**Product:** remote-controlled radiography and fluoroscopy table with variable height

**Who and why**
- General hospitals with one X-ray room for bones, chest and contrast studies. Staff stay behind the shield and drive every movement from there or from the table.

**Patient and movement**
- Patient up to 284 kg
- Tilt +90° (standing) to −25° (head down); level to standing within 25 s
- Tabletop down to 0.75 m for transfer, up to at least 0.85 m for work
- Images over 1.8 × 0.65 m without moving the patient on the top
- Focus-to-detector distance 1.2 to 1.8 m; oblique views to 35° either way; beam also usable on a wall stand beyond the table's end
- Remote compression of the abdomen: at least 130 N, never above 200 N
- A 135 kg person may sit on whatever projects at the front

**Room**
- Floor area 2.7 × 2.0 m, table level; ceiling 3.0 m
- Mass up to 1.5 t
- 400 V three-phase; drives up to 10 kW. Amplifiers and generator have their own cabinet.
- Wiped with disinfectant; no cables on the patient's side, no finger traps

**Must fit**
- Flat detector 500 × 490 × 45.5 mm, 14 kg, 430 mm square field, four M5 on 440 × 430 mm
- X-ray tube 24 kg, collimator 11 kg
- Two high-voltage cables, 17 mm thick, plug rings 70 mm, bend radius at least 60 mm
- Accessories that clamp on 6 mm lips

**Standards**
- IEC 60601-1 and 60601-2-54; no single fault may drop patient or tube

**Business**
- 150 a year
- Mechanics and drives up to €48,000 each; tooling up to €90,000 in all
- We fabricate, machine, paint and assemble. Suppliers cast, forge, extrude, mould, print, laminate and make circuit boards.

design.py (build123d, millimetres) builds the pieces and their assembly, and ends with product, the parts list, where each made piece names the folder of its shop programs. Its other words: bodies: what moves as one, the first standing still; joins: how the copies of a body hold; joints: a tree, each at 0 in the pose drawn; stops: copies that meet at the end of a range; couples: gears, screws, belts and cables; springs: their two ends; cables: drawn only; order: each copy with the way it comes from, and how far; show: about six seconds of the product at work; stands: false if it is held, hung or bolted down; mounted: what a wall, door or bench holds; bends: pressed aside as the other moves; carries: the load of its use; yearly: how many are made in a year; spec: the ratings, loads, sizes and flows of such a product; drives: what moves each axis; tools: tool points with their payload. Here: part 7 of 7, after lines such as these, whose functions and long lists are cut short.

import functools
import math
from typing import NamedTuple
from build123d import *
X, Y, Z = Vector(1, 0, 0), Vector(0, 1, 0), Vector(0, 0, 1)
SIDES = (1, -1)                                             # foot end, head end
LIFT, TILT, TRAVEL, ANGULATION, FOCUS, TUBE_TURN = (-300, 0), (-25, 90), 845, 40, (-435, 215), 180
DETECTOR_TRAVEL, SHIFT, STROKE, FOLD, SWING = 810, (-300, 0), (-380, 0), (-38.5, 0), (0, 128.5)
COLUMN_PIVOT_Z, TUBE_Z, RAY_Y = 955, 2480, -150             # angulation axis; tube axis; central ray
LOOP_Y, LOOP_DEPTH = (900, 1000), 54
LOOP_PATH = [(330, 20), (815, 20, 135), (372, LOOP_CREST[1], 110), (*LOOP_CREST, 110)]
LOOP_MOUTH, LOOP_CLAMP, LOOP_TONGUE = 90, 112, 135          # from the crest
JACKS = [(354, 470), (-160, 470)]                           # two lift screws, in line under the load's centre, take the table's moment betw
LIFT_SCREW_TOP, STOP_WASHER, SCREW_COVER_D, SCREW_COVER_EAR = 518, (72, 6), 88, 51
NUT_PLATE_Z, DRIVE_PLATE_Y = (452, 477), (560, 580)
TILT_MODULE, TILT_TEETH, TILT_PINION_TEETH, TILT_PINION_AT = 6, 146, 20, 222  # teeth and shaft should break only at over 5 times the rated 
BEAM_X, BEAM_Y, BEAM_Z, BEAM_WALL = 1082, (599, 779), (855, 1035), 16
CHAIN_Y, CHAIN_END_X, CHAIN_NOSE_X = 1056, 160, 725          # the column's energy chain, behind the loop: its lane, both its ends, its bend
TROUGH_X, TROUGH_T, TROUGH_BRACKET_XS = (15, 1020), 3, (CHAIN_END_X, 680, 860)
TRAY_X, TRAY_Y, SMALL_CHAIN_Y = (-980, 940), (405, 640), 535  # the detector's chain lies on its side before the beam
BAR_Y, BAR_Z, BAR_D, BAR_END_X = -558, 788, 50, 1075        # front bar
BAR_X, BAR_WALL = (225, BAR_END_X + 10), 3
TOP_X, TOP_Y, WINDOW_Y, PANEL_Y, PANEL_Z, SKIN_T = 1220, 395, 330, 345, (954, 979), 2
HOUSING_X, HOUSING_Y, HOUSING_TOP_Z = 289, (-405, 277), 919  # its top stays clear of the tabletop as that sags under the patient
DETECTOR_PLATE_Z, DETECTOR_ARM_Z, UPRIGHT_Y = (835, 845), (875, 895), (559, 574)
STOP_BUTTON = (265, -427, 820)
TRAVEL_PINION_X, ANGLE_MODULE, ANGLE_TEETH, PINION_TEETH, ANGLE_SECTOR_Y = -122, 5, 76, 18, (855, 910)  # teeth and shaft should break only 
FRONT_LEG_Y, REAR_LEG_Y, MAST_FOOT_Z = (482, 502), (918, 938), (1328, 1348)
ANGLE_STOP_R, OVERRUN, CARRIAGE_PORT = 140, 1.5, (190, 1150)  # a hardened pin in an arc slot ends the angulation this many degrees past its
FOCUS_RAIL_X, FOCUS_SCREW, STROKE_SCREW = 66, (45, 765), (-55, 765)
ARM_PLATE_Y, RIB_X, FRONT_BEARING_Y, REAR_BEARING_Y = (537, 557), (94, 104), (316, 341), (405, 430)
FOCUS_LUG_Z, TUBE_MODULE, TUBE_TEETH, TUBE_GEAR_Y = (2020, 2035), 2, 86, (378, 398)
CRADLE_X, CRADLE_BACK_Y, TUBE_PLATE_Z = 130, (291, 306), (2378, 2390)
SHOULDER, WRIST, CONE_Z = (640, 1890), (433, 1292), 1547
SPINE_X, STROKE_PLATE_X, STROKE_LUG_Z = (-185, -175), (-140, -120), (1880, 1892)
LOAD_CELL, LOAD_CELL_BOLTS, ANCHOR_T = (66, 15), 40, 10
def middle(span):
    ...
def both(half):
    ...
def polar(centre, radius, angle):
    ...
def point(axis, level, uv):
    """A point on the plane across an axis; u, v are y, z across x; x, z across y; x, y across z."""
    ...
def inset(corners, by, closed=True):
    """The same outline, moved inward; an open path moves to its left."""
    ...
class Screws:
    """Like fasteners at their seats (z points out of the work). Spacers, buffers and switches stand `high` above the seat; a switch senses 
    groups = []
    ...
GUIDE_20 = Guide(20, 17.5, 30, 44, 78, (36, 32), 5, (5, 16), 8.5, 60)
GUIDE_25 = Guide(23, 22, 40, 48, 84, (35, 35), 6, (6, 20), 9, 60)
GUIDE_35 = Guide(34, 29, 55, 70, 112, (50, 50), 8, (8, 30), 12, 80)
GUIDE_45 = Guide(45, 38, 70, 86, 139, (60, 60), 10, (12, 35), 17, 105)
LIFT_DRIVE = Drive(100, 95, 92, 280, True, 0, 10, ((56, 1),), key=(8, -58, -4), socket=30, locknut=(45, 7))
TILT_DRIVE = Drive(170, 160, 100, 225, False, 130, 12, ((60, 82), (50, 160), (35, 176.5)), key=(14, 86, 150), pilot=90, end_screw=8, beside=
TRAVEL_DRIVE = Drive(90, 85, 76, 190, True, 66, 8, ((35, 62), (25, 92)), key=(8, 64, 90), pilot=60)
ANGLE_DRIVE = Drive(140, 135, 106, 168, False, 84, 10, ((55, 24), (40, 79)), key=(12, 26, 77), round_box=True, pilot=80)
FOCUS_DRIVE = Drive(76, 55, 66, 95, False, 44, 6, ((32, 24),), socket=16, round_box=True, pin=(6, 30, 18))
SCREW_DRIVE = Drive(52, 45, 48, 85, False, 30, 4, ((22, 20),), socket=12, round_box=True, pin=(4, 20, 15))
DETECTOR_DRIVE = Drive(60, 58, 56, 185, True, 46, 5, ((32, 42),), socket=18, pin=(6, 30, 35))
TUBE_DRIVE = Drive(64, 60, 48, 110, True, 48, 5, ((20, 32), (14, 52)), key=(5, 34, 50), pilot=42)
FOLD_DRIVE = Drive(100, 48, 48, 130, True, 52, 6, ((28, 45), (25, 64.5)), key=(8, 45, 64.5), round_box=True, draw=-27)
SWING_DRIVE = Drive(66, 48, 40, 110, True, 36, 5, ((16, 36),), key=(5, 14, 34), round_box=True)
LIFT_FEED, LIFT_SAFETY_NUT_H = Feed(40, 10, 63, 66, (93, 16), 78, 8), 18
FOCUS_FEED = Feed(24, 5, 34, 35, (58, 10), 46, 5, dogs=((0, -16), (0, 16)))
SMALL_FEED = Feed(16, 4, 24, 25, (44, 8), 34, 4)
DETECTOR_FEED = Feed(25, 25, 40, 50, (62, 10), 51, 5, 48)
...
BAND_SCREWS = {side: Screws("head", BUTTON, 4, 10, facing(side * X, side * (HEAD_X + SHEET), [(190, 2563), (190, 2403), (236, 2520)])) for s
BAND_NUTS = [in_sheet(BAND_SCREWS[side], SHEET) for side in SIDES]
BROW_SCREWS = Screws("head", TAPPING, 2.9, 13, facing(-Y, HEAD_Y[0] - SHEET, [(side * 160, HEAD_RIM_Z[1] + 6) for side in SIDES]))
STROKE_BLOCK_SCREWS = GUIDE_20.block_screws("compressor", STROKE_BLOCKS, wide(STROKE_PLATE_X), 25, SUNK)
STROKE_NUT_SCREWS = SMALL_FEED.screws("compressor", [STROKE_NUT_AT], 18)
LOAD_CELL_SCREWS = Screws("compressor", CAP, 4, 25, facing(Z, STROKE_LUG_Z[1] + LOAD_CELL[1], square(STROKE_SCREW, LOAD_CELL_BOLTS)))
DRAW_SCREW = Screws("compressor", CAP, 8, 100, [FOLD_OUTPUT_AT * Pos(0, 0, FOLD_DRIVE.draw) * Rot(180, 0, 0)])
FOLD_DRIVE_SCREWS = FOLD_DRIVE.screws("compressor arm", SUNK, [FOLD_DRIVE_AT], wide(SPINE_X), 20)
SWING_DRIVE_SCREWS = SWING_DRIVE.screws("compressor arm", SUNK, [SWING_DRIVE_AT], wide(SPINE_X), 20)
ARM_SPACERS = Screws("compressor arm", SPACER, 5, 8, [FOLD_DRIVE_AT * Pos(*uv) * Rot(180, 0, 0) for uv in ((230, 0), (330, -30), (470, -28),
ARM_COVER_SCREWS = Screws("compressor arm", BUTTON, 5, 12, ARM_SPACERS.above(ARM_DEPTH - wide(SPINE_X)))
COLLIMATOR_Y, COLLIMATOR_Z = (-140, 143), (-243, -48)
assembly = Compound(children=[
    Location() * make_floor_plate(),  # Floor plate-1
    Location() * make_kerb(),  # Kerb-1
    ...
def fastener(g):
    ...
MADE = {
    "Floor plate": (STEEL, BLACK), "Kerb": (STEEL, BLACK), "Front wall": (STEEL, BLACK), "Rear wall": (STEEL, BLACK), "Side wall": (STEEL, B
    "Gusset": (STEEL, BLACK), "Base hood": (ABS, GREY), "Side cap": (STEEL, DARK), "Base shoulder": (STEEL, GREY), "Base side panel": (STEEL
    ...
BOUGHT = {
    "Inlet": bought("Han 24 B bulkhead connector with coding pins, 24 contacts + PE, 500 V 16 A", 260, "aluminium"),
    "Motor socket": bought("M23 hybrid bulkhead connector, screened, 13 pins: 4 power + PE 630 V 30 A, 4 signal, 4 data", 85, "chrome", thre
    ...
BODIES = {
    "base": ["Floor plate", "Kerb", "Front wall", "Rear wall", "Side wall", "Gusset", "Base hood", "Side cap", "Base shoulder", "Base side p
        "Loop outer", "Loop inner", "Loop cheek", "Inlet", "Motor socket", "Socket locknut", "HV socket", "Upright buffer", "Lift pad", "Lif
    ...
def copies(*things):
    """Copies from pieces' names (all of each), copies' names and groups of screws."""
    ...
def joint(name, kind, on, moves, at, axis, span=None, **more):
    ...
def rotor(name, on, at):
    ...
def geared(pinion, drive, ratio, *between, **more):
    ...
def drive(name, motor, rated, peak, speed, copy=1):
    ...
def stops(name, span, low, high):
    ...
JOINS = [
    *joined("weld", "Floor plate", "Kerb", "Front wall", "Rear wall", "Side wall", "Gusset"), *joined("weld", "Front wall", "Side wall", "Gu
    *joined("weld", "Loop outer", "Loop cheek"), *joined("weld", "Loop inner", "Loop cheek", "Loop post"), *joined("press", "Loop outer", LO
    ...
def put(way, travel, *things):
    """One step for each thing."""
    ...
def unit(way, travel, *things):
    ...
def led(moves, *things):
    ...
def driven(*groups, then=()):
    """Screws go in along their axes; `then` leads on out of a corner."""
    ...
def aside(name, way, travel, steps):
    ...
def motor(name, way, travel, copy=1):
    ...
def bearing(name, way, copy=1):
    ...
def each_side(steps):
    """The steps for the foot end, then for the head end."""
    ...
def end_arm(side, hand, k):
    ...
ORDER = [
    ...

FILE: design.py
    *aside("compressor carriage", -X, 150, [
        *put(X, 40, "Compressor carriage", "Stroke lug", "Fold anchor"), *put(Z, 40, "Load cell"), *driven(LOAD_CELL_SCREWS), *put(Z, 40, "Stroke nut"), *driven(STROKE_NUT_SCREWS)]), *driven(STROKE_BLOCK_SCREWS),
    *put(Z, 920, "Focus screw", "Stroke screw"), *motor("Focus", Z, 50), *motor("Stroke", Z, 50), *driven(FOCUS_DRIVE_SCREWS, STROKE_DRIVE_SCREWS), *put(Y, 45, "Hub pin-2", "Small hub pin-3"),
    *aside("board plate", Y, 120, [*put(Y, 20, "Board plate"), *unit(Y, 20, *copies("Cover post")[4:]), *driven(HUMP_POST_SCREWS)]),
    *driven(BOARD_PLATE_SCREWS, COLUMN_BOARD_POSTS), *put(Y, 30, "Node board-3", "Node board-4"), *driven(COLUMN_BOARD_SCREWS),
    *put(Y, 300, "Column strap"), *driven(STRAP_TOP_SCREWS, STRAP_BACK_SCREWS), *put(Y, 260, "Hump"), *driven(HUMP_SCREWS),
    *each_side(lambda side, hand, k: [*put(side * X, 80, f"{hand} column shell"), *driven(SHELL_SCREWS[side])]),
    *aside("compressor arm", -X, 250, [
        *put(X, 20, "Compressor spine"), *motor("Fold", -X, 80), *motor("Swing", -X, 60), *driven(FOLD_DRIVE_SCREWS, SWING_DRIVE_SCREWS, ARM_SPACERS),
        *put(X, 50, "Torque limiter", "Wrist shaft", "Cone"), *put(ARM_WAY, 60, "Wrist pin-1"), *put(-Z, 60, "Wrist pin-2", "Wrist pin-3")]),
    *driven(DRAW_SCREW), *put(-X, 80, "Compressor cover"), *driven(ARM_COVER_SCREWS),
    *put(Z, 220, "Tube gear"),
    *aside("cradle", -Y, 160, [*put(Z, 200, "Tube plate", "Cradle rib"), *put(Y, 40, "Cradle back"), *put(-Y, 200, "Tube shaft"), *driven(TUBE_FLANGE_SCREWS), *put(Y, 200, "Head rear"), *driven(HEAD_REAR_SCREWS, *BAND_NUTS)]),
    *put(Y, 30, "Shaft collar"), *driven(TUBE_GEAR_SCREWS, COLLAR_SCREW),
    *aside("throat panel", -Y - Z, 60, [*put(Z, 20, "Throat panel"), *put(THROAT_AT.z_axis.direction, 20, "Throat light"), *put(-THROAT_AT.z_axis.direction, 20, "Throat LEDs")]),
    *put(Z, 60, "Throat top"), *driven(THROAT_UPPER_SCREWS, THROAT_BAR_SCREWS, THROAT_TOP_SCREWS),
    *each_side(lambda side, hand, k: [*driven(THROAT_SPACERS[side]), *put(side * X, 90, f"{hand} throat"), *driven(THROAT_SCREWS[side])]),
    *unit(Z, 30, *copies("Cover post")[:4]), *driven(HEAD_BOTTOM_SPACERS), *put(-Z, 80, "Head bottom", "Head grip"), *driven(HEAD_BOTTOM_SCREWS),
    *unit(-Z, 80, "Collimator", "Collimator display"), *driven(COLLIMATOR_SCREWS), *put(Z, 260, "X-ray tube"), *driven(TUBE_SCREWS),
    *put(Z, 80, "Head top"), *driven(HEAD_TOP_SCREWS), *put(-Y, 650, "Head band"), *driven(*BAND_SCREWS.values(), BROW_SCREWS), *put(-Y, 250, "Head LED", "Head light"),
    *end_arm(1, "Right", 1),
    *aside("detector", -Z, 120, [
        *put(-Z, 30, "Detector plate", "Detector block-3", "Detector block-4", "Detector nut bracket"), *driven(CARRIER_BLOCK_SCREWS, NUT_BRACKET_SCREWS), *put(Z, 20, "Cable bush-3"), *put(X, 70, "Detector nut"), *driven(DETECTOR_NUT_SCREWS),
        *put(Z, 30, "Flat panel"), *driven(PANEL_SCREWS, LOWER_POSTS), *put(Z, 30, "Ion chamber")]), *driven(RISER_SCREWS, then=[-70 * Z, -900 * Y]),
    *aside("detector housing", -Z, 180, [*put(X, 20, "Detector pan", "Detector side-1"), *put(-X, 20, "Detector rear pan", "Detector side-2")]), *driven(*HOUSING_SCREWS.values()),
    *aside("rail carrier", -X, 2300, [*put(X, 40, "Rail carrier", "Carrier end plate-1"), *put(-X, 40, "Carrier end plate-2"), *put(Z, 40, "Detector rail-2"), *driven(CARRIER_RAIL_SCREWS)]),
    *driven(CARRIER_SCREWS[1], CARRIER_DOWELS[1]), *end_arm(-1, "Left", 2), *driven(CARRIER_SCREWS[-1], CARRIER_DOWELS[-1]), *bearing("Screw bearing", X),
    *aside("stop corner", -Y, 60, [*put(-Y, 60, "Stop corner", "Stop button-1"), *put(Y, 50, "Button nut-1")]), *driven(STOP_CORNER_SCREWS),
    *each_side(lambda side, hand, k: aside(f"{hand} grid guide", Z, 30, put(-Z, 20, f"Grid guide-{k}", f"Grid felt-{k}"))),
    *put(Z, 30, "Detector lid"), *driven(LID_SCREWS, DRAWER_POSTS), *put(-Y, 80, "Drawer front"), *driven(DRAWER_SCREWS),
    *aside("grid", -Y, GRID_PULL, [*put(-Y, 20, "Grid", "Grid handle"), *driven(HANDLE_SCREWS)]),
    *put(X, 2300, "Detector screw"), *motor("Detector", X, 60), *driven(DETECTOR_DRIVE_SCREWS),
    *aside("tabletop", Z, 150, [
        *aside("panel", Z, 20, [*put(Z, 20, "Top skin-1", "Top core", "Top skin-2"), *put(Y, 40, "Side rail-1"), *put(-Y, 40, "Side rail-2"), *put(X, 20, "Top end cap-1"), *put(-X, 20, "Top end cap-2")]),
        *aside("cross members", -Z, 40, [
            *put(-Z, 40, "Cross member", "Shift bracket", "Shift rail"), *driven(*SHIFT_BRACKET_SCREWS.values(), SHIFT_RAIL_SCREWS), *put(-Y, 400, "Shift block"), *driven(SHIFT_BUFFERS)]),
        *driven(SIDE_RAIL_SCREWS), *put(Y, 40, "Shift nut"), *driven(SHIFT_NUT_SCREWS)]),
    *driven(SHIFT_BLOCK_SCREWS), *each_side(lambda side, hand, k: led([25 * -Y, side * 100 * X], f"Shift gearmotor-{k}", f"Shift output-{k}")), *driven(SHIFT_DRIVE_SCREWS, then=[200 * Y, -200 * Z]),
    *put(Y, 430, "Shift screw"), *put(-Y, 45, "Hub pin-1"), *put(X, 35, "Small hub pin-1"), *put(-X, 35, "Small hub pin-2"),

    *aside("front bar", -Y, 170, [
        *put(Z, 120, "Bar bridge", "Left grip", "Right grip"), *put(-Y, 20, "Grip strap"), *driven(GRIP_STRAP_SCREWS), *put(KEYPAD_AT.z_axis.direction, 30, "Key board"), *driven(KEY_BOARD_SCREWS),
        *aside("keys", KEYPAD_AT.z_axis.direction, 30, put(KEYPAD_AT.z_axis.direction, 20, "Key mat", "Key panel")), *driven(KEY_PANEL_SCREWS),
        *each_side(lambda side, hand, k: [
            *put(side * X, 140, f"Front bar-{k}"), *aside(f"{hand} elbow", side * X, 50, put(Z, 130, f"{hand} knee", f"{hand} corner")), *driven(BAR_SCREWS[side])])]),
    *each_side(lambda side, hand, k: [
        *driven(KNEE_SCREWS[side]), *put(side * X, 170, f"{hand} arm shell"), *driven(ARM_SHELL_SCREWS[side], LOWER_CAP_SPACERS[side]),
        *aside(f"{hand} upper cap", side * X, 170, [*put(REAR_STOPS[k - 1].z_axis.direction, 60, f"{hand} upper cap", f"Stop button-{k + 1}"), *put(-REAR_STOPS[k - 1].z_axis.direction, 50, f"Button nut-{k + 1}")]),
        *put(side * X, 170, f"{hand} lower cap"), *driven(UPPER_CAP_SCREWS[side], LOWER_CAP_SCREWS[side])]),
    *put(-Z, 30, "Strike plate"), *driven(STRIKE_SCREW),
]


def on(body, *points):
    return [(body, Vector(p)) for p in points]


def bent(body, radius, *corners):
    """Stations with their ways, at both ends of the arc that rounds each inner corner."""
    stations = []
    for before, p, after in zip(*[[Vector(c) for c in corners[k:]] for k in range(3)]):
        way_in, way_out = (p - before).normalized(), (after - p).normalized()
        reach = radius * math.tan(math.radians(way_in.get_angle(way_out) / 2))
        stations += [(body, p - way_in * reach, way_in), (body, p + way_out * reach, way_out)]
    return stations


def cable(d, *stations, finish="black rubber"):
    """Straight from station to station, with rounded corners; a station that has its way is passed as it stands."""
    through = []
    for k, (here, there) in enumerate(zip(stations, stations[1:])):
        if len(here) == 3 or len(there) == 3:
            through += [here] * (len(here) == 3)
            continue
        (body, p), (next_body, q) = here, there
        way, back = (q - p).normalized(), min((q - p).length / 2, 90)
        start, end = p + way * back * (k > 0), q - way * back * (k < len(stations) - 2)
        through += [(body, start, way), (next_body, end, way)] if (end - start).length > 3 else [(next_body, end, way)]
    through += [stations[-1]] * (len(stations[-1]) == 3)
    return {"d": d, "finish": finish, "through": [[body, [round(v, 1) for v in p], [round(v, 3) for v in way]] for body, p, way in through]}


def plug(body, at, unit, lead=25):
    """Straight into a gearmotor's plug."""
    return on(body, *[(at * Pos(unit.plug() + (X if unit.angled else Z if unit.beside else -Z) * back)).position for back in (lead, 0)])


def terminal(body, board, u, v):
    """Into a terminal at a node board's edge."""
    return on(body, *[(board * Pos(u, math.copysign(BOARD[1] / 2 + back, v), BOARD_LIFT + BOARD_T + 4)).position for back in (18, -3)])


def sensor(switches, k=0):
    """Into a limit switch's threaded end."""
    return on(switches.body, *[(switches.seats[k] * Pos(0, 0, -switches.length - back)).position for back in (24, 0)])


def inlet(k, u):
    return on("base", *[(INLETS[k] * Pos(u, 0, z)).position for z in (-20, -38)])


def motor_socket(k, radius=42):
    """Out of a motor socket's back, and down between the rear panel and the well."""
    back = MOTOR_SOCKETS[k].position - MOTOR_SOCKET_L * Y
    return [("base", back, -Y), ("base", back - radius * (Y + Z), -Z)]


def bight(a, b):
    """1.7 m hang free between the loop's clamp and the trough's, out of the brackets' way: enough for the whole lift and tilt."""
    start, z = (LOOP_CLAMP_AT * Pos(12, 0, 17 + b / 2)).position + a * Y, TROUGH_Z + 17 + b / 2
    low, far, y = 60 - b / 2, -260 - b / 2, CHAIN_Y + a
    corners = [start, start + LOOP_WAY * ((low - start.Z) / LOOP_WAY.Z), (far, y + 110, low), (far, y, z)]
    rising = (Vector(corners[3]) - Vector(corners[2])).normalized()
    return [("base", start, LOOP_WAY), *bent("base", 170 + b / 2, *corners), ("base", Vector(corners[3]) - rising * 260, rising), ("beam", Vector(TROUGH_X[0] + 8, y, z), X)]


def riser(a, b):
    """Out of the base, up the loop, and through the bight; a, b: the cable's place in the bundle."""
    y, lane, (x, z), clamp = middle(LOOP_Y) + 1.4 * a, 19 + b / 2, CABLE_HOLE, TROUGH_Z + 17 + b / 2
    _, foot, top, crest, mouth = [point("y", y, c) for c in inset(loop_path(LOOP_MOUTH), lane, False)]
    way_in = [(x - 110 + a, 778, z + b), (x + a, 778, z + b), (x + a, y, z + b), (LOOP_PATH[0][0] - 70, y, foot.Z + 6)]
    return [*on("base", way_in[0]), *bent("base", 60, *way_in), *bent("base", 135 - lane, way_in[-1], foot, top), *bent("base", 110 - lane, foot, top, crest, mouth)[:3], *bight(a, b),
            *on("beam", (TROUGH_X[0] + 50, CHAIN_Y + a, clamp))]


def rear_port(u, v):
    """From the trough, under the column's path and into the beam."""
    x, z = BEAM_REAR_PORT[0] + u, BEAM_REAR_PORT[1] + v
    return on("beam", (x, CHAIN_Y - 30, 876 + v / 2), (x, 900, 880 + v / 2), (x, 810, z), (x, 715, z))


def top_port(u, v):
    """Up through the beam's top."""
    return on("beam", *[(BEAM_PORT[0] + u, BEAM_PORT[1] + v, z) for z in (980, 1070)])


def small_chain(u):
    """Along the tray and round the detector's chain."""
    z, nose = BEAM_Z[0] + SMALL_CHAIN / 2, DETECTOR_TRAVEL / 2 + 25 + SMALL_CHAIN_R - u
    return on("beam", (15, SMALL_CHAIN_Y - u, z), (nose, SMALL_CHAIN_Y - u, z), (nose, SMALL_CHAIN_Y - 2 * SMALL_CHAIN_R + u, z)) + on("detector", (15, SMALL_CHAIN_Y - 2 * SMALL_CHAIN_R + u, z + 2))


def to_detector(u):
    """Down out of the beam's head end, and through the chain to the back of the detector's housing."""
    (x, y), z, lane = TRAY_PORT, BEAM_Z[0] + SMALL_CHAIN / 2, SMALL_CHAIN_Y - 2 * SMALL_CHAIN_R + u
    return on("beam", (x + 90, y, 910), (x + u, y, 910), (x + u, y, 826), (x + u, 600, 826), (x + u, 570, z), (x + 10, SMALL_CHAIN_Y - u, z), (x + 90, SMALL_CHAIN_Y - u, z)) + small_chain(u)[1:3] + on(
        "detector", (-50, lane, z + 2), (-128 - 2 * u, lane, z + 6), (-128 - 2 * u, lane - 25, 888), (-128 - 2 * u, 250, 886), (-128 - 2 * u, 180 - 2 * u, 868))


def chain(a, b, start=0):
    """The column's energy chain, from its fixed end to its moving end; start: how far before and beyond them."""
    y, low = CHAIN_Y + a, TROUGH_Z + CHAIN_H / 2
    end = CHAIN_END_X + CHAIN_END_L / 2 - start
    return on("beam", (end, y, low + b), (CHAIN_NOSE_X - b, y, low + b), (CHAIN_NOSE_X - b, y, low + 2 * CHAIN_R - b)) + on("carriage", (end, y, low + 2 * CHAIN_R - b))


def to_carriage(a, dz):
    """From the chain, round the gears' guard, through the carriage's rear plate and past the fall arrester."""
    x, z = CARRIAGE_PORT[0], CARRIAGE_PORT[1] + dz
    return chain(a, 10, 80) + on("carriage", (55, 1030, 1062 + dz), (55, 975, 1050 + dz), (224, 975, 1062 + dz), (224, 888, 1062 + dz), (x, 888, z), (x, 820, z), (x, 700, z))


def spine(a, b):
    """From the chain, in a free bight to the rear leg's clamp, and up the hump."""
    y = REAR_LEG_Y[1] + 17 + b
    return chain(a, b, 80) + on("carriage", (-90 + b, 1030 + a, 1085 - b)) + on("column", (-60 + a, y + 27, 1240), (0.8 * a, y, 1320), (0.8 * a, y, 1460))


HANGING_LOOP = (706, 1777, 100)                             # y and z of its centre, and its radius; it rolls by half the focus travel


def hanging(x, inside=0):
    """Down beside the mast, and up to the tube arm; inside: how far it lies within the high-voltage cables."""
    y, z, radius = HANGING_LOOP
    return [("column", Vector(x, y + radius - inside, z), -Z), ("tube arm", Vector(x, y - radius + inside, z), Z)]


def throat(k):
    """A thin cable from the hump, through the hanging loop into the tube arm; k: its lane."""
    (y, _, radius), x, z = HANGING_LOOP, 119 + 8 * k, 1946 - 7 * k
    return [*on("column", (48, 870, z - 50), (52, 836, z)), *bent("column", 26, (52, 836, z), (96, 792, z), (x + 2, y + radius - 18, z - 26), (x, y + radius - 18, 1800)), *hanging(x, 18),
            *bent("tube arm", 40, (x, y - radius + 18, 2000), (x, y - radius + 18, 2128 + 4 * k), (72, 545, 2176), (74 - 7 * k, 486, 2190), (74 - 7 * k, 492, 2300))]


def into_arm(k):
    """Up the compressor's carriage, aslant through the shell's slot, in a free loop behind the arm, round through its spine, and on to motor k."""
    radius, lane, deep = 16, 2.6 * SIDES[k], -24
    inside, outside, y, z = STROKE_PLATE_X[0] - 7, SPINE_X[1] + 11, SHOULDER[0], SHOULDER[1] - 22 + lane
    rise = [(inside, y + 52 + lane, 1830), (inside, y + 52 + lane, z), (inside, y + 22, z), (outside, y - 16, z), (outside, y - 54 - lane, z), (outside, y - 74 - lane, z - 20)]
    (u, v), over = [c + lane * 0.7 for c in SPINE_HOLE], outside - SPINE_X[0]
    onward = ([(220, 38, deep), (220, 0, deep), (190, 0, deep)], [(400, 30, deep - 6), (445, 0, deep), (470, 0, deep)])[k]
    turn = [(FOLD_DRIVE_AT * Pos(*p)).position for p in ((u + 20, v - 20, over), (u, v, over), (u, v, deep - 6 * k), *onward)]
    return [*on("compressor", rise[0]), *bent("compressor", radius, *rise), *bent("compressor arm", radius, *turn)]


def high_voltage(side, socket):
    """No bend is under 60 mm in radius, and the loops that flex have 100 and 85."""
    (y, _, radius), k = HANGING_LOOP, SIDES.index(side)
    x, top, (sx, sy, sz), u = (122, 141)[k], 1965 + 20 * k, socket.position - HV_SOCKET_L * Y, side * 11
    foot, up = (sx + 125, 778), [(66, 503), (44, 518)][k]
    base = [(sx, sy, sz), (sx, sy - 85, sz), (foot[0], sy - 85, sz), (*foot, middle((sz, CABLE_HOLE[1]))), (CABLE_HOLE[0] - 130, foot[1], CABLE_HOLE[1] - 16)]
    hump = [(u, 948, 1400), (u, 948, top - 175), (x - 128, 838, top), (x, y + radius, top), (x, y + radius, 1800)]
    arm = [(x, y - radius, 2000), (x, y - radius, 2098 + 16 * k), (*up, 2150 + 14 * k), (up[0], 520, 2290), (u, 520, TUBE_Z + 8), (u, 300, TUBE_Z + 8)]
    coil = [(u, 300, TUBE_Z + 8), (u, 105, 2500), (side * 345, 105, 2535), (side * 345, 280, 2515), (side * 172, 280, TUBE_Z + 10), (side * 175, RAY_Y + 190, TUBE_Z + 10)]  # 1 m of slack takes the head's turn
    return cable(17, ("base", Vector(base[0]), -Y), *bent("base", 60, *base), *riser(side * 10, -16), *spine(side * 12, -7), *bent("column", 62, *hump), *hanging(x), *bent("tube arm", 62, *arm),
                 *bent("head", 85, *coil), ("head", Vector(coil[-1]), -Y), finish=HOSE)


def hollow(u, v):
    return on("tube arm", (60 + u, 496, 2300), (45 + u, 498, 2400 + v), (12 + u, 496, TUBE_Z + v)) + on("head", (u, 430, TUBE_Z + v), (u, 270, TUBE_Z + v))


def rear_stop(k, dz):
    """Under the beam's covers into a rear stop button."""
    side = SIDES[k]
    return on("beam", (side * 1000, 685, 1076 + dz), (side * 1146, 685, 1076 + dz), *[(REAR_STOPS[k] * Pos(0, 0, -back)).position + dz * Z for back in (80, 40)])


def front_stop(radius=20):
    """On the detector plate round the panel, in a bow down through the plate's bush, and into the housing's stop button."""
    (x, y, z), port, lane, top, bow = STOP_BUTTON, STOP_LEAD_PORT[1], HOUSING_X - 9, DETECTOR_PLATE_Z[1] + 3, DETECTOR_PLATE_Z[1] + radius
    way = [(150, 150, top + 6), (lane, 150, top), (lane, port + 130, top), (x, port + 50, bow), (x, port, bow), (x, port, z), (x, y + 40, z)]
    return [*on("detector", way[0]), *bent("detector", radius, *way), ("detector", Vector(way[-1]), -Y)]


def through_beam(side, du, dv):
    """From the beam's board into the tube, and out of its end into the arm's shell."""
    y, z = BEAM_END_PORT[0] + du, BEAM_END_PORT[1] + dv
    return on("beam", (BEAM_PORT[0] + du, BEAM_PORT[1] + dv, 1048), (BEAM_PORT[0] + du, BEAM_PORT[1] + dv, 1015), (BEAM_PORT[0] + side * 60, y, z - 8), (side * 1050, y, z), (side * 1165, y, z),
              (side * 1165, y - 70, z - 15), (side * 1160 + du, 430, 865 + dv), (side * 1146, 380, 820 + dv / 2))


# Electrics. The generator, the servo amplifiers, the 24 V supply and the fuses of all their rails stand in a cabinet of their own;
#   its cables end at the seven motor sockets, at Inlet-1 and Inlet-2, which are coded apart, and at the two high-voltage sockets. Every axis moves only while a key is held.
#   400 V from seven amplifiers, 12 A peak each, by one socket and one hybrid cable to each gearmotor: Motor socket-1 and -2 the lifts, which run in step, -3 tilt, -4 detector,
#   -5 travel, -6 angle, -7 focus. All are pinned alike: U, V, W and earth on the power pins, a 24 V pair for each brake on the signal pins, and on the screened data pins
#   the two-wire absolute encoder's pair and the thermal protector's. An amplifier that reads another motor's name from the encoder stays off.
#   No axis needs homing. The lift, tilt, detector, travel and angle motors have two brakes each, on outputs of their own,
#   and the controller tests each brake alone at every start. The travel's catch is mechanical and has no lead.
#   Earth: Inlet-1 to the lugs on the floor plate and the rear panel; each moving frame by the earth core of the motor that is screwed to it; tube and panel by their own cables.
#   24 V 10 A and CAN, Inlet-1: Node board-1 (base) > -2 (beam) > -3 > -4 (column). Each has its fuse, four inputs, and two motor ports (24 V, CAN) with a 6.3 A fuse each;
#   the 24 V servos have their own drives, draw 2.5 A, 5 A at peak, and the controller runs two of them at once at most.
#   Node board-1: lift and tilt switches. -2: both shift motors, two travel and two detector switches, Key board. -3: stroke and tube motors, two focus switches, the tube switch,
#   and the load cell, which is to end the compression at 150 N. -4: fold and swing motors, throat light, collimator (CAN), which feeds the head's lights.
#   Inlet-1 also: the anode's stator with the tube's fans. Inlet-2: flat panel (24 V, Ethernet) with the ion chamber's lead; the three stop buttons, whose two contacts each are in series
#   with the cabinet's contactors, which cut the amplifiers and the 24 V rail; all brakes close without power. +75 kV and -75 kV, 1 A: two cables from the sockets to the X-ray tube.
HOSE = "#c4c4c4 plastic"
CABLES = [
    cable(12, *motor_socket(0), *on("base", (-340, 760, 60), (-432, 600, 32), (-432, 45, 32), (-250, 40, 45), (290, 50, 55)), *plug("base", JACKS_AT[0], LIFT_DRIVE, 70)),
    cable(12, *motor_socket(1), *on("base", (-355, 770, 50), (-418, 600, 30), (-418, 170, 30), (-416, 62, 34), (-240, 60, 55)), *plug("base", JACKS_AT[1], LIFT_DRIVE, 70)),
    cable(12, *motor_socket(2), *on("base", (-270, 775, 120), (-350, 740, 90), (-360, 660, 10), (-200, 660, 10)), *on("lift", (-190, 680, 420), (-120, 700, 457)),
          *plug("lift", TILT_DRIVE_AT, TILT_DRIVE, 40)),
    cable(10, *motor_socket(3), *riser(-20, 14), *rear_port(9, 5), *on("beam", (300, 690, 940)), *through_beam(1, 0, -6)[3:], *on("beam", (1152, 220, 822), (1156, 160, 822)), *plug("beam", DETECTOR_DRIVE_AT, DETECTOR_DRIVE, 20), finish=HOSE),
    cable(10, *motor_socket(4), *riser(-7, 20), *to_carriage(-27, -7), *on("carriage", (170, 600, 1150), (110, 526, 1145), (-20, 526, 1138), *[(TRAVEL_DRIVE_AT * Pos(TRAVEL_DRIVE.plug() + Vector(-2, out, 0))).position for out in (-55, -13)]), finish=HOSE),
    cable(12, *motor_socket(5), *riser(7, 20), *to_carriage(-14, 6), *on("carriage", (150, 590, 1175), *[(ANGLE_DRIVE_AT * Pos(ANGLE_DRIVE.plug() + Vector(out, 0, 1))).position for out in (90, 18)]), finish=HOSE),
    cable(10, *motor_socket(6), *riser(20, 14), *spine(13, 9), *on("column", (40, 960, 1880), (10, 850, 1980), (-8, 804, 1985), (-10, 802, 2060), (-10, 797, 2290), (-10, 797, 2340), (0, 775, 2490)),
          *plug("column", FOCUS_DRIVE_AT, FOCUS_DRIVE, 20), finish=HOSE),
    *[high_voltage(side, socket) for side, socket in zip(SIDES, HV_SOCKETS)],
    cable(8, *inlet(0, 40), *riser(22, -2), *spine(27, 9), *on("column", (45, 960, 1750)), *throat(0), *hollow(-7, -18), *on("head", (-10, 60, 2500), (0, -40, 2490), (0, RAY_Y + 82, TUBE_Z)), finish=HOSE),
    cable(10, *inlet(0, -18), *on("base", (-290, 780, 62), (-320, 765, 50), (-320, 700, 45), (-320, 330, 40), (-372, 260, 36)), *terminal("base", BASE_BOARD_AT, *BUS_IN)),
    cable(10, *terminal("base", BASE_BOARD_AT, *BUS_OUT)[::-1], *on("base", (-345, 290, 36), (-335, 500, 36), (-325, 785, 36), (-120, 785, 45)), *riser(-21, -2), *rear_port(-2, 8),
          *on("beam", (300, 700, 960)), *top_port(6, 6), *on("beam", (800, 735, 1075)), *terminal("beam", BEAM_BOARD_AT, *BUS_IN), finish=HOSE),
    cable(10, *terminal("beam", BEAM_BOARD_AT, *BUS_OUT)[::-1], *on("beam", (850, 712, 1070)), *top_port(-6, 6)[::-1], *on("beam", (300, 710, 925)), *rear_port(8, -7)[::-1],
          *spine(0, 9), *on("column", (0, 945, 1530), (-42, 880, 1580)), *terminal("column", COLUMN_BOARDS[0], *BUS_IN), finish=HOSE),
    cable(10, *terminal("column", COLUMN_BOARDS[0], *BUS_OUT)[::-1], *on("column", (-10, 880, 1640), (-40, 880, 1740), (-42, 850, 1772)), *terminal("column", COLUMN_BOARDS[1], *BUS_IN)),
    cable(8, *terminal("column", COLUMN_BOARDS[1], *BUS_OUT)[::-1], *on("column", (0, 880, 1750), (60, 900, 1760)), *throat(1), *hollow(7, -18), *on("head", (50, 130, 2440), (60, 35, 2375), (60, 30, TUBE_PLATE_Z[0] + COLLIMATOR_Z[1]))),
    cable(4, *terminal("base", BASE_BOARD_AT, *INPUTS[0])[::-1], *on("base", (-280, 235, 130), (0, 215, 335), (250, 225, 335)), *sensor(LIFT_SWITCH)),
    cable(4, *terminal("base", BASE_BOARD_AT, *INPUTS[1])[::-1], *on("base", (-308, 345, 30), (-308, 560, 30), (-308, 630, 8), (-235, 640, 8)),
          *on("lift", (CHEEK_PORT[0], 670, 385), point("y", 715, CHEEK_PORT), (CHEEK_PORT[0] + 12, 746, CHEEK_PORT[1]), (-60, 745, 500), (130, 744, 560), (215, 744, 520), *[(TILT_SWITCH.seats[0] * Pos(0, back, -32)).position for back in (30, 4)])),
    *[cable(4, *terminal("beam", BEAM_BOARD_AT, *INPUTS[2 * n + k])[::-1], *on("beam", (830, 706, 1075), *[(BEAM_PORT[0] + side * (3 + 5 * n), BEAM_PORT[1] - 11, z) for z in (1055, 1005)], (side * 980, 685, 935)),
            *sensor(switches, k)) for n, switches in enumerate((BEAM_SWITCHES, DETECTOR_SWITCHES)) for k, side in enumerate(SIDES)],
    *[cable(6, *terminal("beam", BEAM_BOARD_AT, *MOTORS[k])[::-1], *on("beam", (850, 600, 1055)), *through_beam(side, -6, 4), *on("beam", (side * 1140, 250, 824), (side * 1140, 150, 854), (side * 1140, -150, 854), (side * 1158, -200, 860)),
            *plug("beam", SHIFT_DRIVES[k], SCREW_DRIVE, 20)) for k, side in enumerate(SIDES)],
    cable(5, *terminal("beam", BEAM_BOARD_AT, *KEYS_OUT)[::-1], *on("beam", (850, 610, 1060)), *through_beam(1, 6, 4),
          *on("beam", (1141, 200, 868), (1140, 40, 870), (1140, -30, 870), (1141, -150, 878), (1162, -205, 882), point("y", CORNER_Y + 30, CORNER_PORT), point("y", CORNER_Y - 60, CORNER_PORT), (1134, -482, 842), (1108, -520, 802),
              (1096, BAR_Y + 16, BAR_Z), (TONGUE_X + 80, BAR_Y + 17, BAR_Z), (BAR_X[0] - 30, BAR_Y + 17, BAR_Z), (100, BAR_Y + 18, 755), (40, BAR_Y + 17, 757), (KEYPAD_AT * Pos(15, 8, -12)).position)),
    cable(8, *inlet(1, 20), *riser(-6, 2), *rear_port(-9, -5), *to_detector(-2.5), *on("detector", (130, 170, 866), (130, RAY_Y + PANEL_SIZE[1] / 2 + 12, 866)), finish=HOSE),
    cable(4, *on("detector", (100, RAY_Y + PANEL_SIZE[1] / 2 + 8, 870), (70, 125, 885), (60, 110, middle(CHAMBER_Z)), (60, RAY_Y + 246, middle(CHAMBER_Z)))),
    cable(5, *inlet(1, 0), *riser(7, 2), *rear_port(-11, 3), *on("beam", (300, 680, 975)), *top_port(-12, -3), *on("beam", (850, 590, 1052), (650, 590, 1052), (560, 680, 1075)), *rear_stop(1, -3), finish=HOSE),
    cable(5, *rear_stop(1, 3)[::-1], *rear_stop(0, -3)),
    cable(5, *rear_stop(0, 3)[::-1], *top_port(12, -3)[::-1], *on("beam", (700, 665, 930)), *to_detector(4), *front_stop()),
    cable(56, ("base", (LOOP_CLAMP_AT * Pos(45, 0, 17)).position, LOOP_WAY), *bight(0, 0)[1:-1], ("beam", Vector(TROUGH_X[0] - 15, CHAIN_Y, TROUGH_Z + 17), X), finish=HOSE),  # a zipped sleeve round the bundle, from clamp to clamp
    *[cable(CHAIN_H, *chain(side * (CHAIN_W - CHAIN_H) / 2, 0), finish="light grey plastic") for side in SIDES],
    cable(SMALL_CHAIN, *small_chain(0), finish="black plastic"),
    *[cable(5, *inlet(0, u), *on("base", (u - 190, 770, 100), *[(at * Pos(x, 0, 3.4)).position for x in (70, 24)]), finish="#8cb000 plastic") for at, u in zip(EARTH_LUGS, (0, -36))],
    *[cable(4, *terminal("column", COLUMN_BOARDS[0], *INPUTS[k])[::-1], *on("column", (-92, 835, 1610 + 10 * k), (-95, 808, 1610 + 10 * k), (-15, 805, 1600 + 40 * k),
            *[(MAST_PORT[0], y, MAST_PORT[1] - 3 + 6 * k) for y in (750, 680)]), *sensor(COLUMN_SWITCHES, k)) for k in (0, 1)],
    cable(4, *terminal("column", COLUMN_BOARDS[0], *INPUTS[2])[::-1], *on("column", (-92, 835, 1630), (-95, 808, 1630), (-110, 800, 1600)),
          *on("compressor", (-102, 806, 1860), *[(*polar(STROKE_SCREW, LOAD_CELL[0] / 2 + back, 150), STROKE_LUG_Z[1] + 8) for back in (22, 0)])),
    cable(4, *terminal("column", COLUMN_BOARDS[0], *INPUTS[3])[::-1], *on("column", (70, 880, 1640)), *throat(2), *on("tube arm", (62, 492, 2300), (70, 490, 2400), (40, 470, 2545)), *sensor(TUBE_SWITCH)),
    cable(6, *terminal("column", COLUMN_BOARDS[0], *MOTORS[0])[::-1], *on("column", (-60, 870, 1800), (-50, 860, 1880), (-10, 850, 1980), (-18, 806, 1985), (-20, 803, 2060), (-16, 795, 2290), (-16, 795, 2340), (-30, 775, 2475)), *plug("column", STROKE_DRIVE_AT, SCREW_DRIVE, 20)),
    cable(6, *terminal("column", COLUMN_BOARDS[0], *MOTORS[1])[::-1], *throat(3)[:-2], *on("tube arm", (30, 470, 2180)), *plug("tube arm", TUBE_DRIVE_AT, TUBE_DRIVE)),
    *[cable(5, *terminal("column", COLUMN_BOARDS[1], *MOTORS[k])[::-1], *on("column", (-84, 856, 1916 + 8 * k), (-94, 850, 1780 - 8 * k), (-97, 815, 1780 - 8 * k), (-144, 812, 1760), (-147, 720, 1620)),
            *into_arm(k), *plug("compressor arm", at, motor_unit, 20)) for k, (at, motor_unit) in enumerate(((FOLD_DRIVE_AT, FOLD_DRIVE), (SWING_DRIVE_AT, SWING_DRIVE)))],
    cable(4, *terminal("column", COLUMN_BOARDS[1], *KEYS_OUT)[::-1], *on("column", (46, 856, 1925)), *throat(4)[2:-2], *on("tube arm", *[(THROAT_AT * Pos(*p)).position for p in ((20, 40, -40), (0, 40, -15), (0, 40, -1.8))])),
    *[cable(4, *on("head", (60 + side * 9, 30, TUBE_PLATE_Z[0] + COLLIMATOR_Z[1]), (60 + side * 9, 28, 2395), (40, 10, 2430), (side * 150, -30, 2430), (side * 285, -45, 2440), (side * 285, -240, 2470), *[(at * Pos(0, 0, z)).position for z in (35, 12)]))
      for side, at in zip(SIDES, HEAD_LEDS)],
]

product = {
    "name": "Remote-controlled radiography and fluoroscopy table",
    "yearly": 150,

    "pieces": {**{name: {"folder": name.lower().replace(" ", "_"), "material": material, "finish": finish} for name, (material, finish) in MADE.items()},
               **BOUGHT, **{g.name: fastener(g) for g in Screws.groups}},
    "bodies": {body: copies(*things, *[g for g in Screws.groups if g.body == body]) for body, things in BODIES.items()},
    "joins": JOINS,
    "joints": [
        joint("lift", "slide", "base", "lift", LIFT_BLOCK.position, Z, LIFT),
        joint("tilt", "hinge", "lift", "beam", point("y", middle(BEAM_Y), PIVOT), Y, TILT),
        joint("travel", "slide", "beam", "carriage", COLUMN_RAILS[0].position, X, both(TRAVEL)),
        joint("angulation", "hinge", "carriage", "column", point("y", middle(BEAM_Y), COLUMN_PIVOT), Y, both(ANGULATION)),
        joint("focus", "slide", "column", "tube arm", FOCUS_BLOCKS[0].position, Z, FOCUS),
        joint("tube turn", "hinge", "tube arm", "head", point("y", FRONT_BEARING_Y[0], TUBE_AXIS), Y, both(TUBE_TURN)),
        joint("detector", "slide", "beam", "detector", DETECTOR_RAIL.position, X, both(DETECTOR_TRAVEL)),
        joint("shift", "slide", "beam", "tabletop", SHIFT_BLOCKS[0].position, Y, SHIFT),
        joint("stroke", "slide", "column", "compressor", STROKE_BLOCKS[0].position, Z, STROKE, after={"fold": FOLD[0]}),
        joint("fold", "hinge", "compressor", "compressor arm", FOLD_DRIVE_AT.position, X, FOLD),
        joint("swing", "hinge", "compressor arm", "cone", SWING_DRIVE_AT.position, X, SWING),
        joint("grid", "slide", "detector", "grid", (0, RAY_Y, GRID_Z[0]), Y, (-GRID_PULL, 0), comes_out=True, holds_by=["Grid felt-1", "Grid-1"]),
        rotor("right lift screw", "base", JACKS_AT[0]), rotor("left lift screw", "base", JACKS_AT[1]),
        rotor("tilt pinion", "lift", TILT_DRIVE_AT), rotor("travel pinion", "carriage", TRAVEL_DRIVE_AT), rotor("catch pinion", "carriage", CATCH_AT), rotor("angle pinion", "carriage", ANGLE_DRIVE_AT),
        rotor("focus screw", "column", FOCUS_DRIVE_AT), rotor("tube pinion", "tube arm", TUBE_DRIVE_AT), rotor("detector screw", "beam", DETECTOR_DRIVE_AT),
        rotor("right shift screw", "beam", SHIFT_DRIVES[0]), rotor("left shift screw", "beam", SHIFT_DRIVES[1]), rotor("stroke screw", "column", STROKE_DRIVE_AT),
    ],
    "stops": [
        *stops("lift", LIFT, ["Front cheek-1", "Lift pad-1"], ["Lift nut-1", "Lift stop washer-1"]),
        *stops("travel", both(TRAVEL), ["Travel block-2", "Travel pad-2"], ["Travel block-1", "Travel pad-1"]),
        *stops("detector", both(DETECTOR_TRAVEL), ["Detector block-2", DETECTOR_BUFFERS.copies[1]], ["Detector block-1", DETECTOR_BUFFERS.copies[0]]),
        *stops("focus", FOCUS, ["Focus block-1", FOCUS_BUFFERS.copies[1]], ["Focus block-2", FOCUS_BUFFERS.copies[0]]),
        *stops("shift", SHIFT, ["Shift block-2", SHIFT_BUFFERS.copies[0]], ["Shift block-1", SHIFT_BUFFERS.copies[1]]),
        *stops("stroke", STROKE, ["Stroke block-1", STROKE_BUFFERS.copies[1]], ["Stroke block-2", STROKE_BUFFERS.copies[0]]),
        {"joint": "grid", "at": 0, "between": ["Grid handle-1", "Grid guide-2"]},
    ],
    "couples": [
        geared("tilt pinion", "tilt", -TILT_TEETH / TILT_PINION_TEETH, "Tilt pinion", "Tilt sector"),
        geared("angle pinion", "angulation", -ANGLE_TEETH / PINION_TEETH, "Angle pinion", "Angle sector"),
        geared("tube pinion", "tube turn", TUBE_TEETH / PINION_TEETH, "Tube pinion", "Tube gear"),
        geared("travel pinion", "travel", TRAVEL_RATIO, "Travel pinion-1", "Rack"),
        geared("catch pinion", "travel", TRAVEL_RATIO, "Travel pinion-2", "Rack"),
        geared("right lift screw", "lift", -360 / LIFT_FEED.lead, "Lift screw-1", "Lift nut-1", unit=True),
        geared("left lift screw", "lift", -360 / LIFT_FEED.lead, "Lift screw-2", "Lift nut-2", unit=True),
        geared("focus screw", "focus", 360 / FOCUS_FEED.lead, "Focus screw", "Focus nut", unit=True),
        geared("detector screw", "detector", 360 / DETECTOR_FEED.lead, "Detector screw", "Detector nut", unit=True),
        geared("right shift screw", "shift", -360 / SMALL_FEED.lead, "Shift screw-1", "Shift nut-1", unit=True),
        geared("left shift screw", "shift", -360 / SMALL_FEED.lead, "Shift screw-2", "Shift nut-2", unit=True),
        geared("stroke screw", "stroke", 360 / SMALL_FEED.lead, "Stroke screw", "Stroke nut", unit=True),
    ],
    "drives": [
        drive("lift", "Lift", 28000, 56000, 50),  # each jack; with the table upright the right one bears 25 kN, and the left one pulls with 12
        drive("tilt", "Tilt", 13000, 22000, 4.5), drive("travel", "Travel", 5500, 11000, 150), drive("angulation", "Angle", 4500, 8000, 11),
        drive("focus", "Focus", 1800, 4000, 35), drive("tube turn", "Tube", 50, 70, 20), drive("detector", "Detector", 1000, 2500, 250), drive("shift", "Shift", 1000, 1200, 40),
        drive("stroke", "Stroke", 200, 250, 40), drive("fold", "Fold", 150, 240, 10), drive("swing", "Swing", 40, 70, 24),  # fold and swing: 3000 rpm, and 45% through their self-locking worms
    ],
    "bends": [[lip, output] for lip in copies("Slot lip") for output in copies("Travel output", "Catch output")],
    "springs": [{"copy": f"Screw cover-{k}", "from": ["lift", [*xy, NUT_PLATE_Z[1]]], "to": [f"{hand} lift screw", [*xy, LIFT_SCREW_TOP]]} for k, (hand, xy) in enumerate(zip(("right", "left"), JACKS), 1)],
    "tools": [{"on": "Collimator-1", "at": [0, RAY_Y, TUBE_PLATE_Z[0] + COLLIMATOR_Z[0]], "payload_kg": 2}, {"on": "Top skin-2", "at": [0, 0, PANEL_Z[1]], "payload_kg": 284}],
    "carries": [{"on": ["Top skin-2"], "newtons": 2790}],
    "cables": CABLES,
    "order": ORDER,
    "show": [
        {"move": {"travel": 450, "detector": 450, "shift": -150, "focus": -300}, "seconds": 1.2},
        {"move": {"fold": FOLD[0], "swing": SWING[1]}, "seconds": 0.7},
        {"move": {"stroke": -220, "lift": -200}, "seconds": 0.8},
        {"move": {"stroke": 0, "lift": 0, "travel": -100, "detector": -250, "angulation": 25, "shift": 0}, "seconds": 1.2},
        {"move": {"fold": 0, "swing": 0, "angulation": 0, "detector": -100, "focus": 100}, "seconds": 0.8},
        {"move": {"tilt": TILT[1]}, "seconds": 1.8},
        {"move": {"tube turn": 45}, "seconds": 0.6},
    ],
    "spec": {"grams": 1300000, "volts": 400, "watts": 9000},
    "stands": False,
    "mounted": ["Floor plate-1"],
}
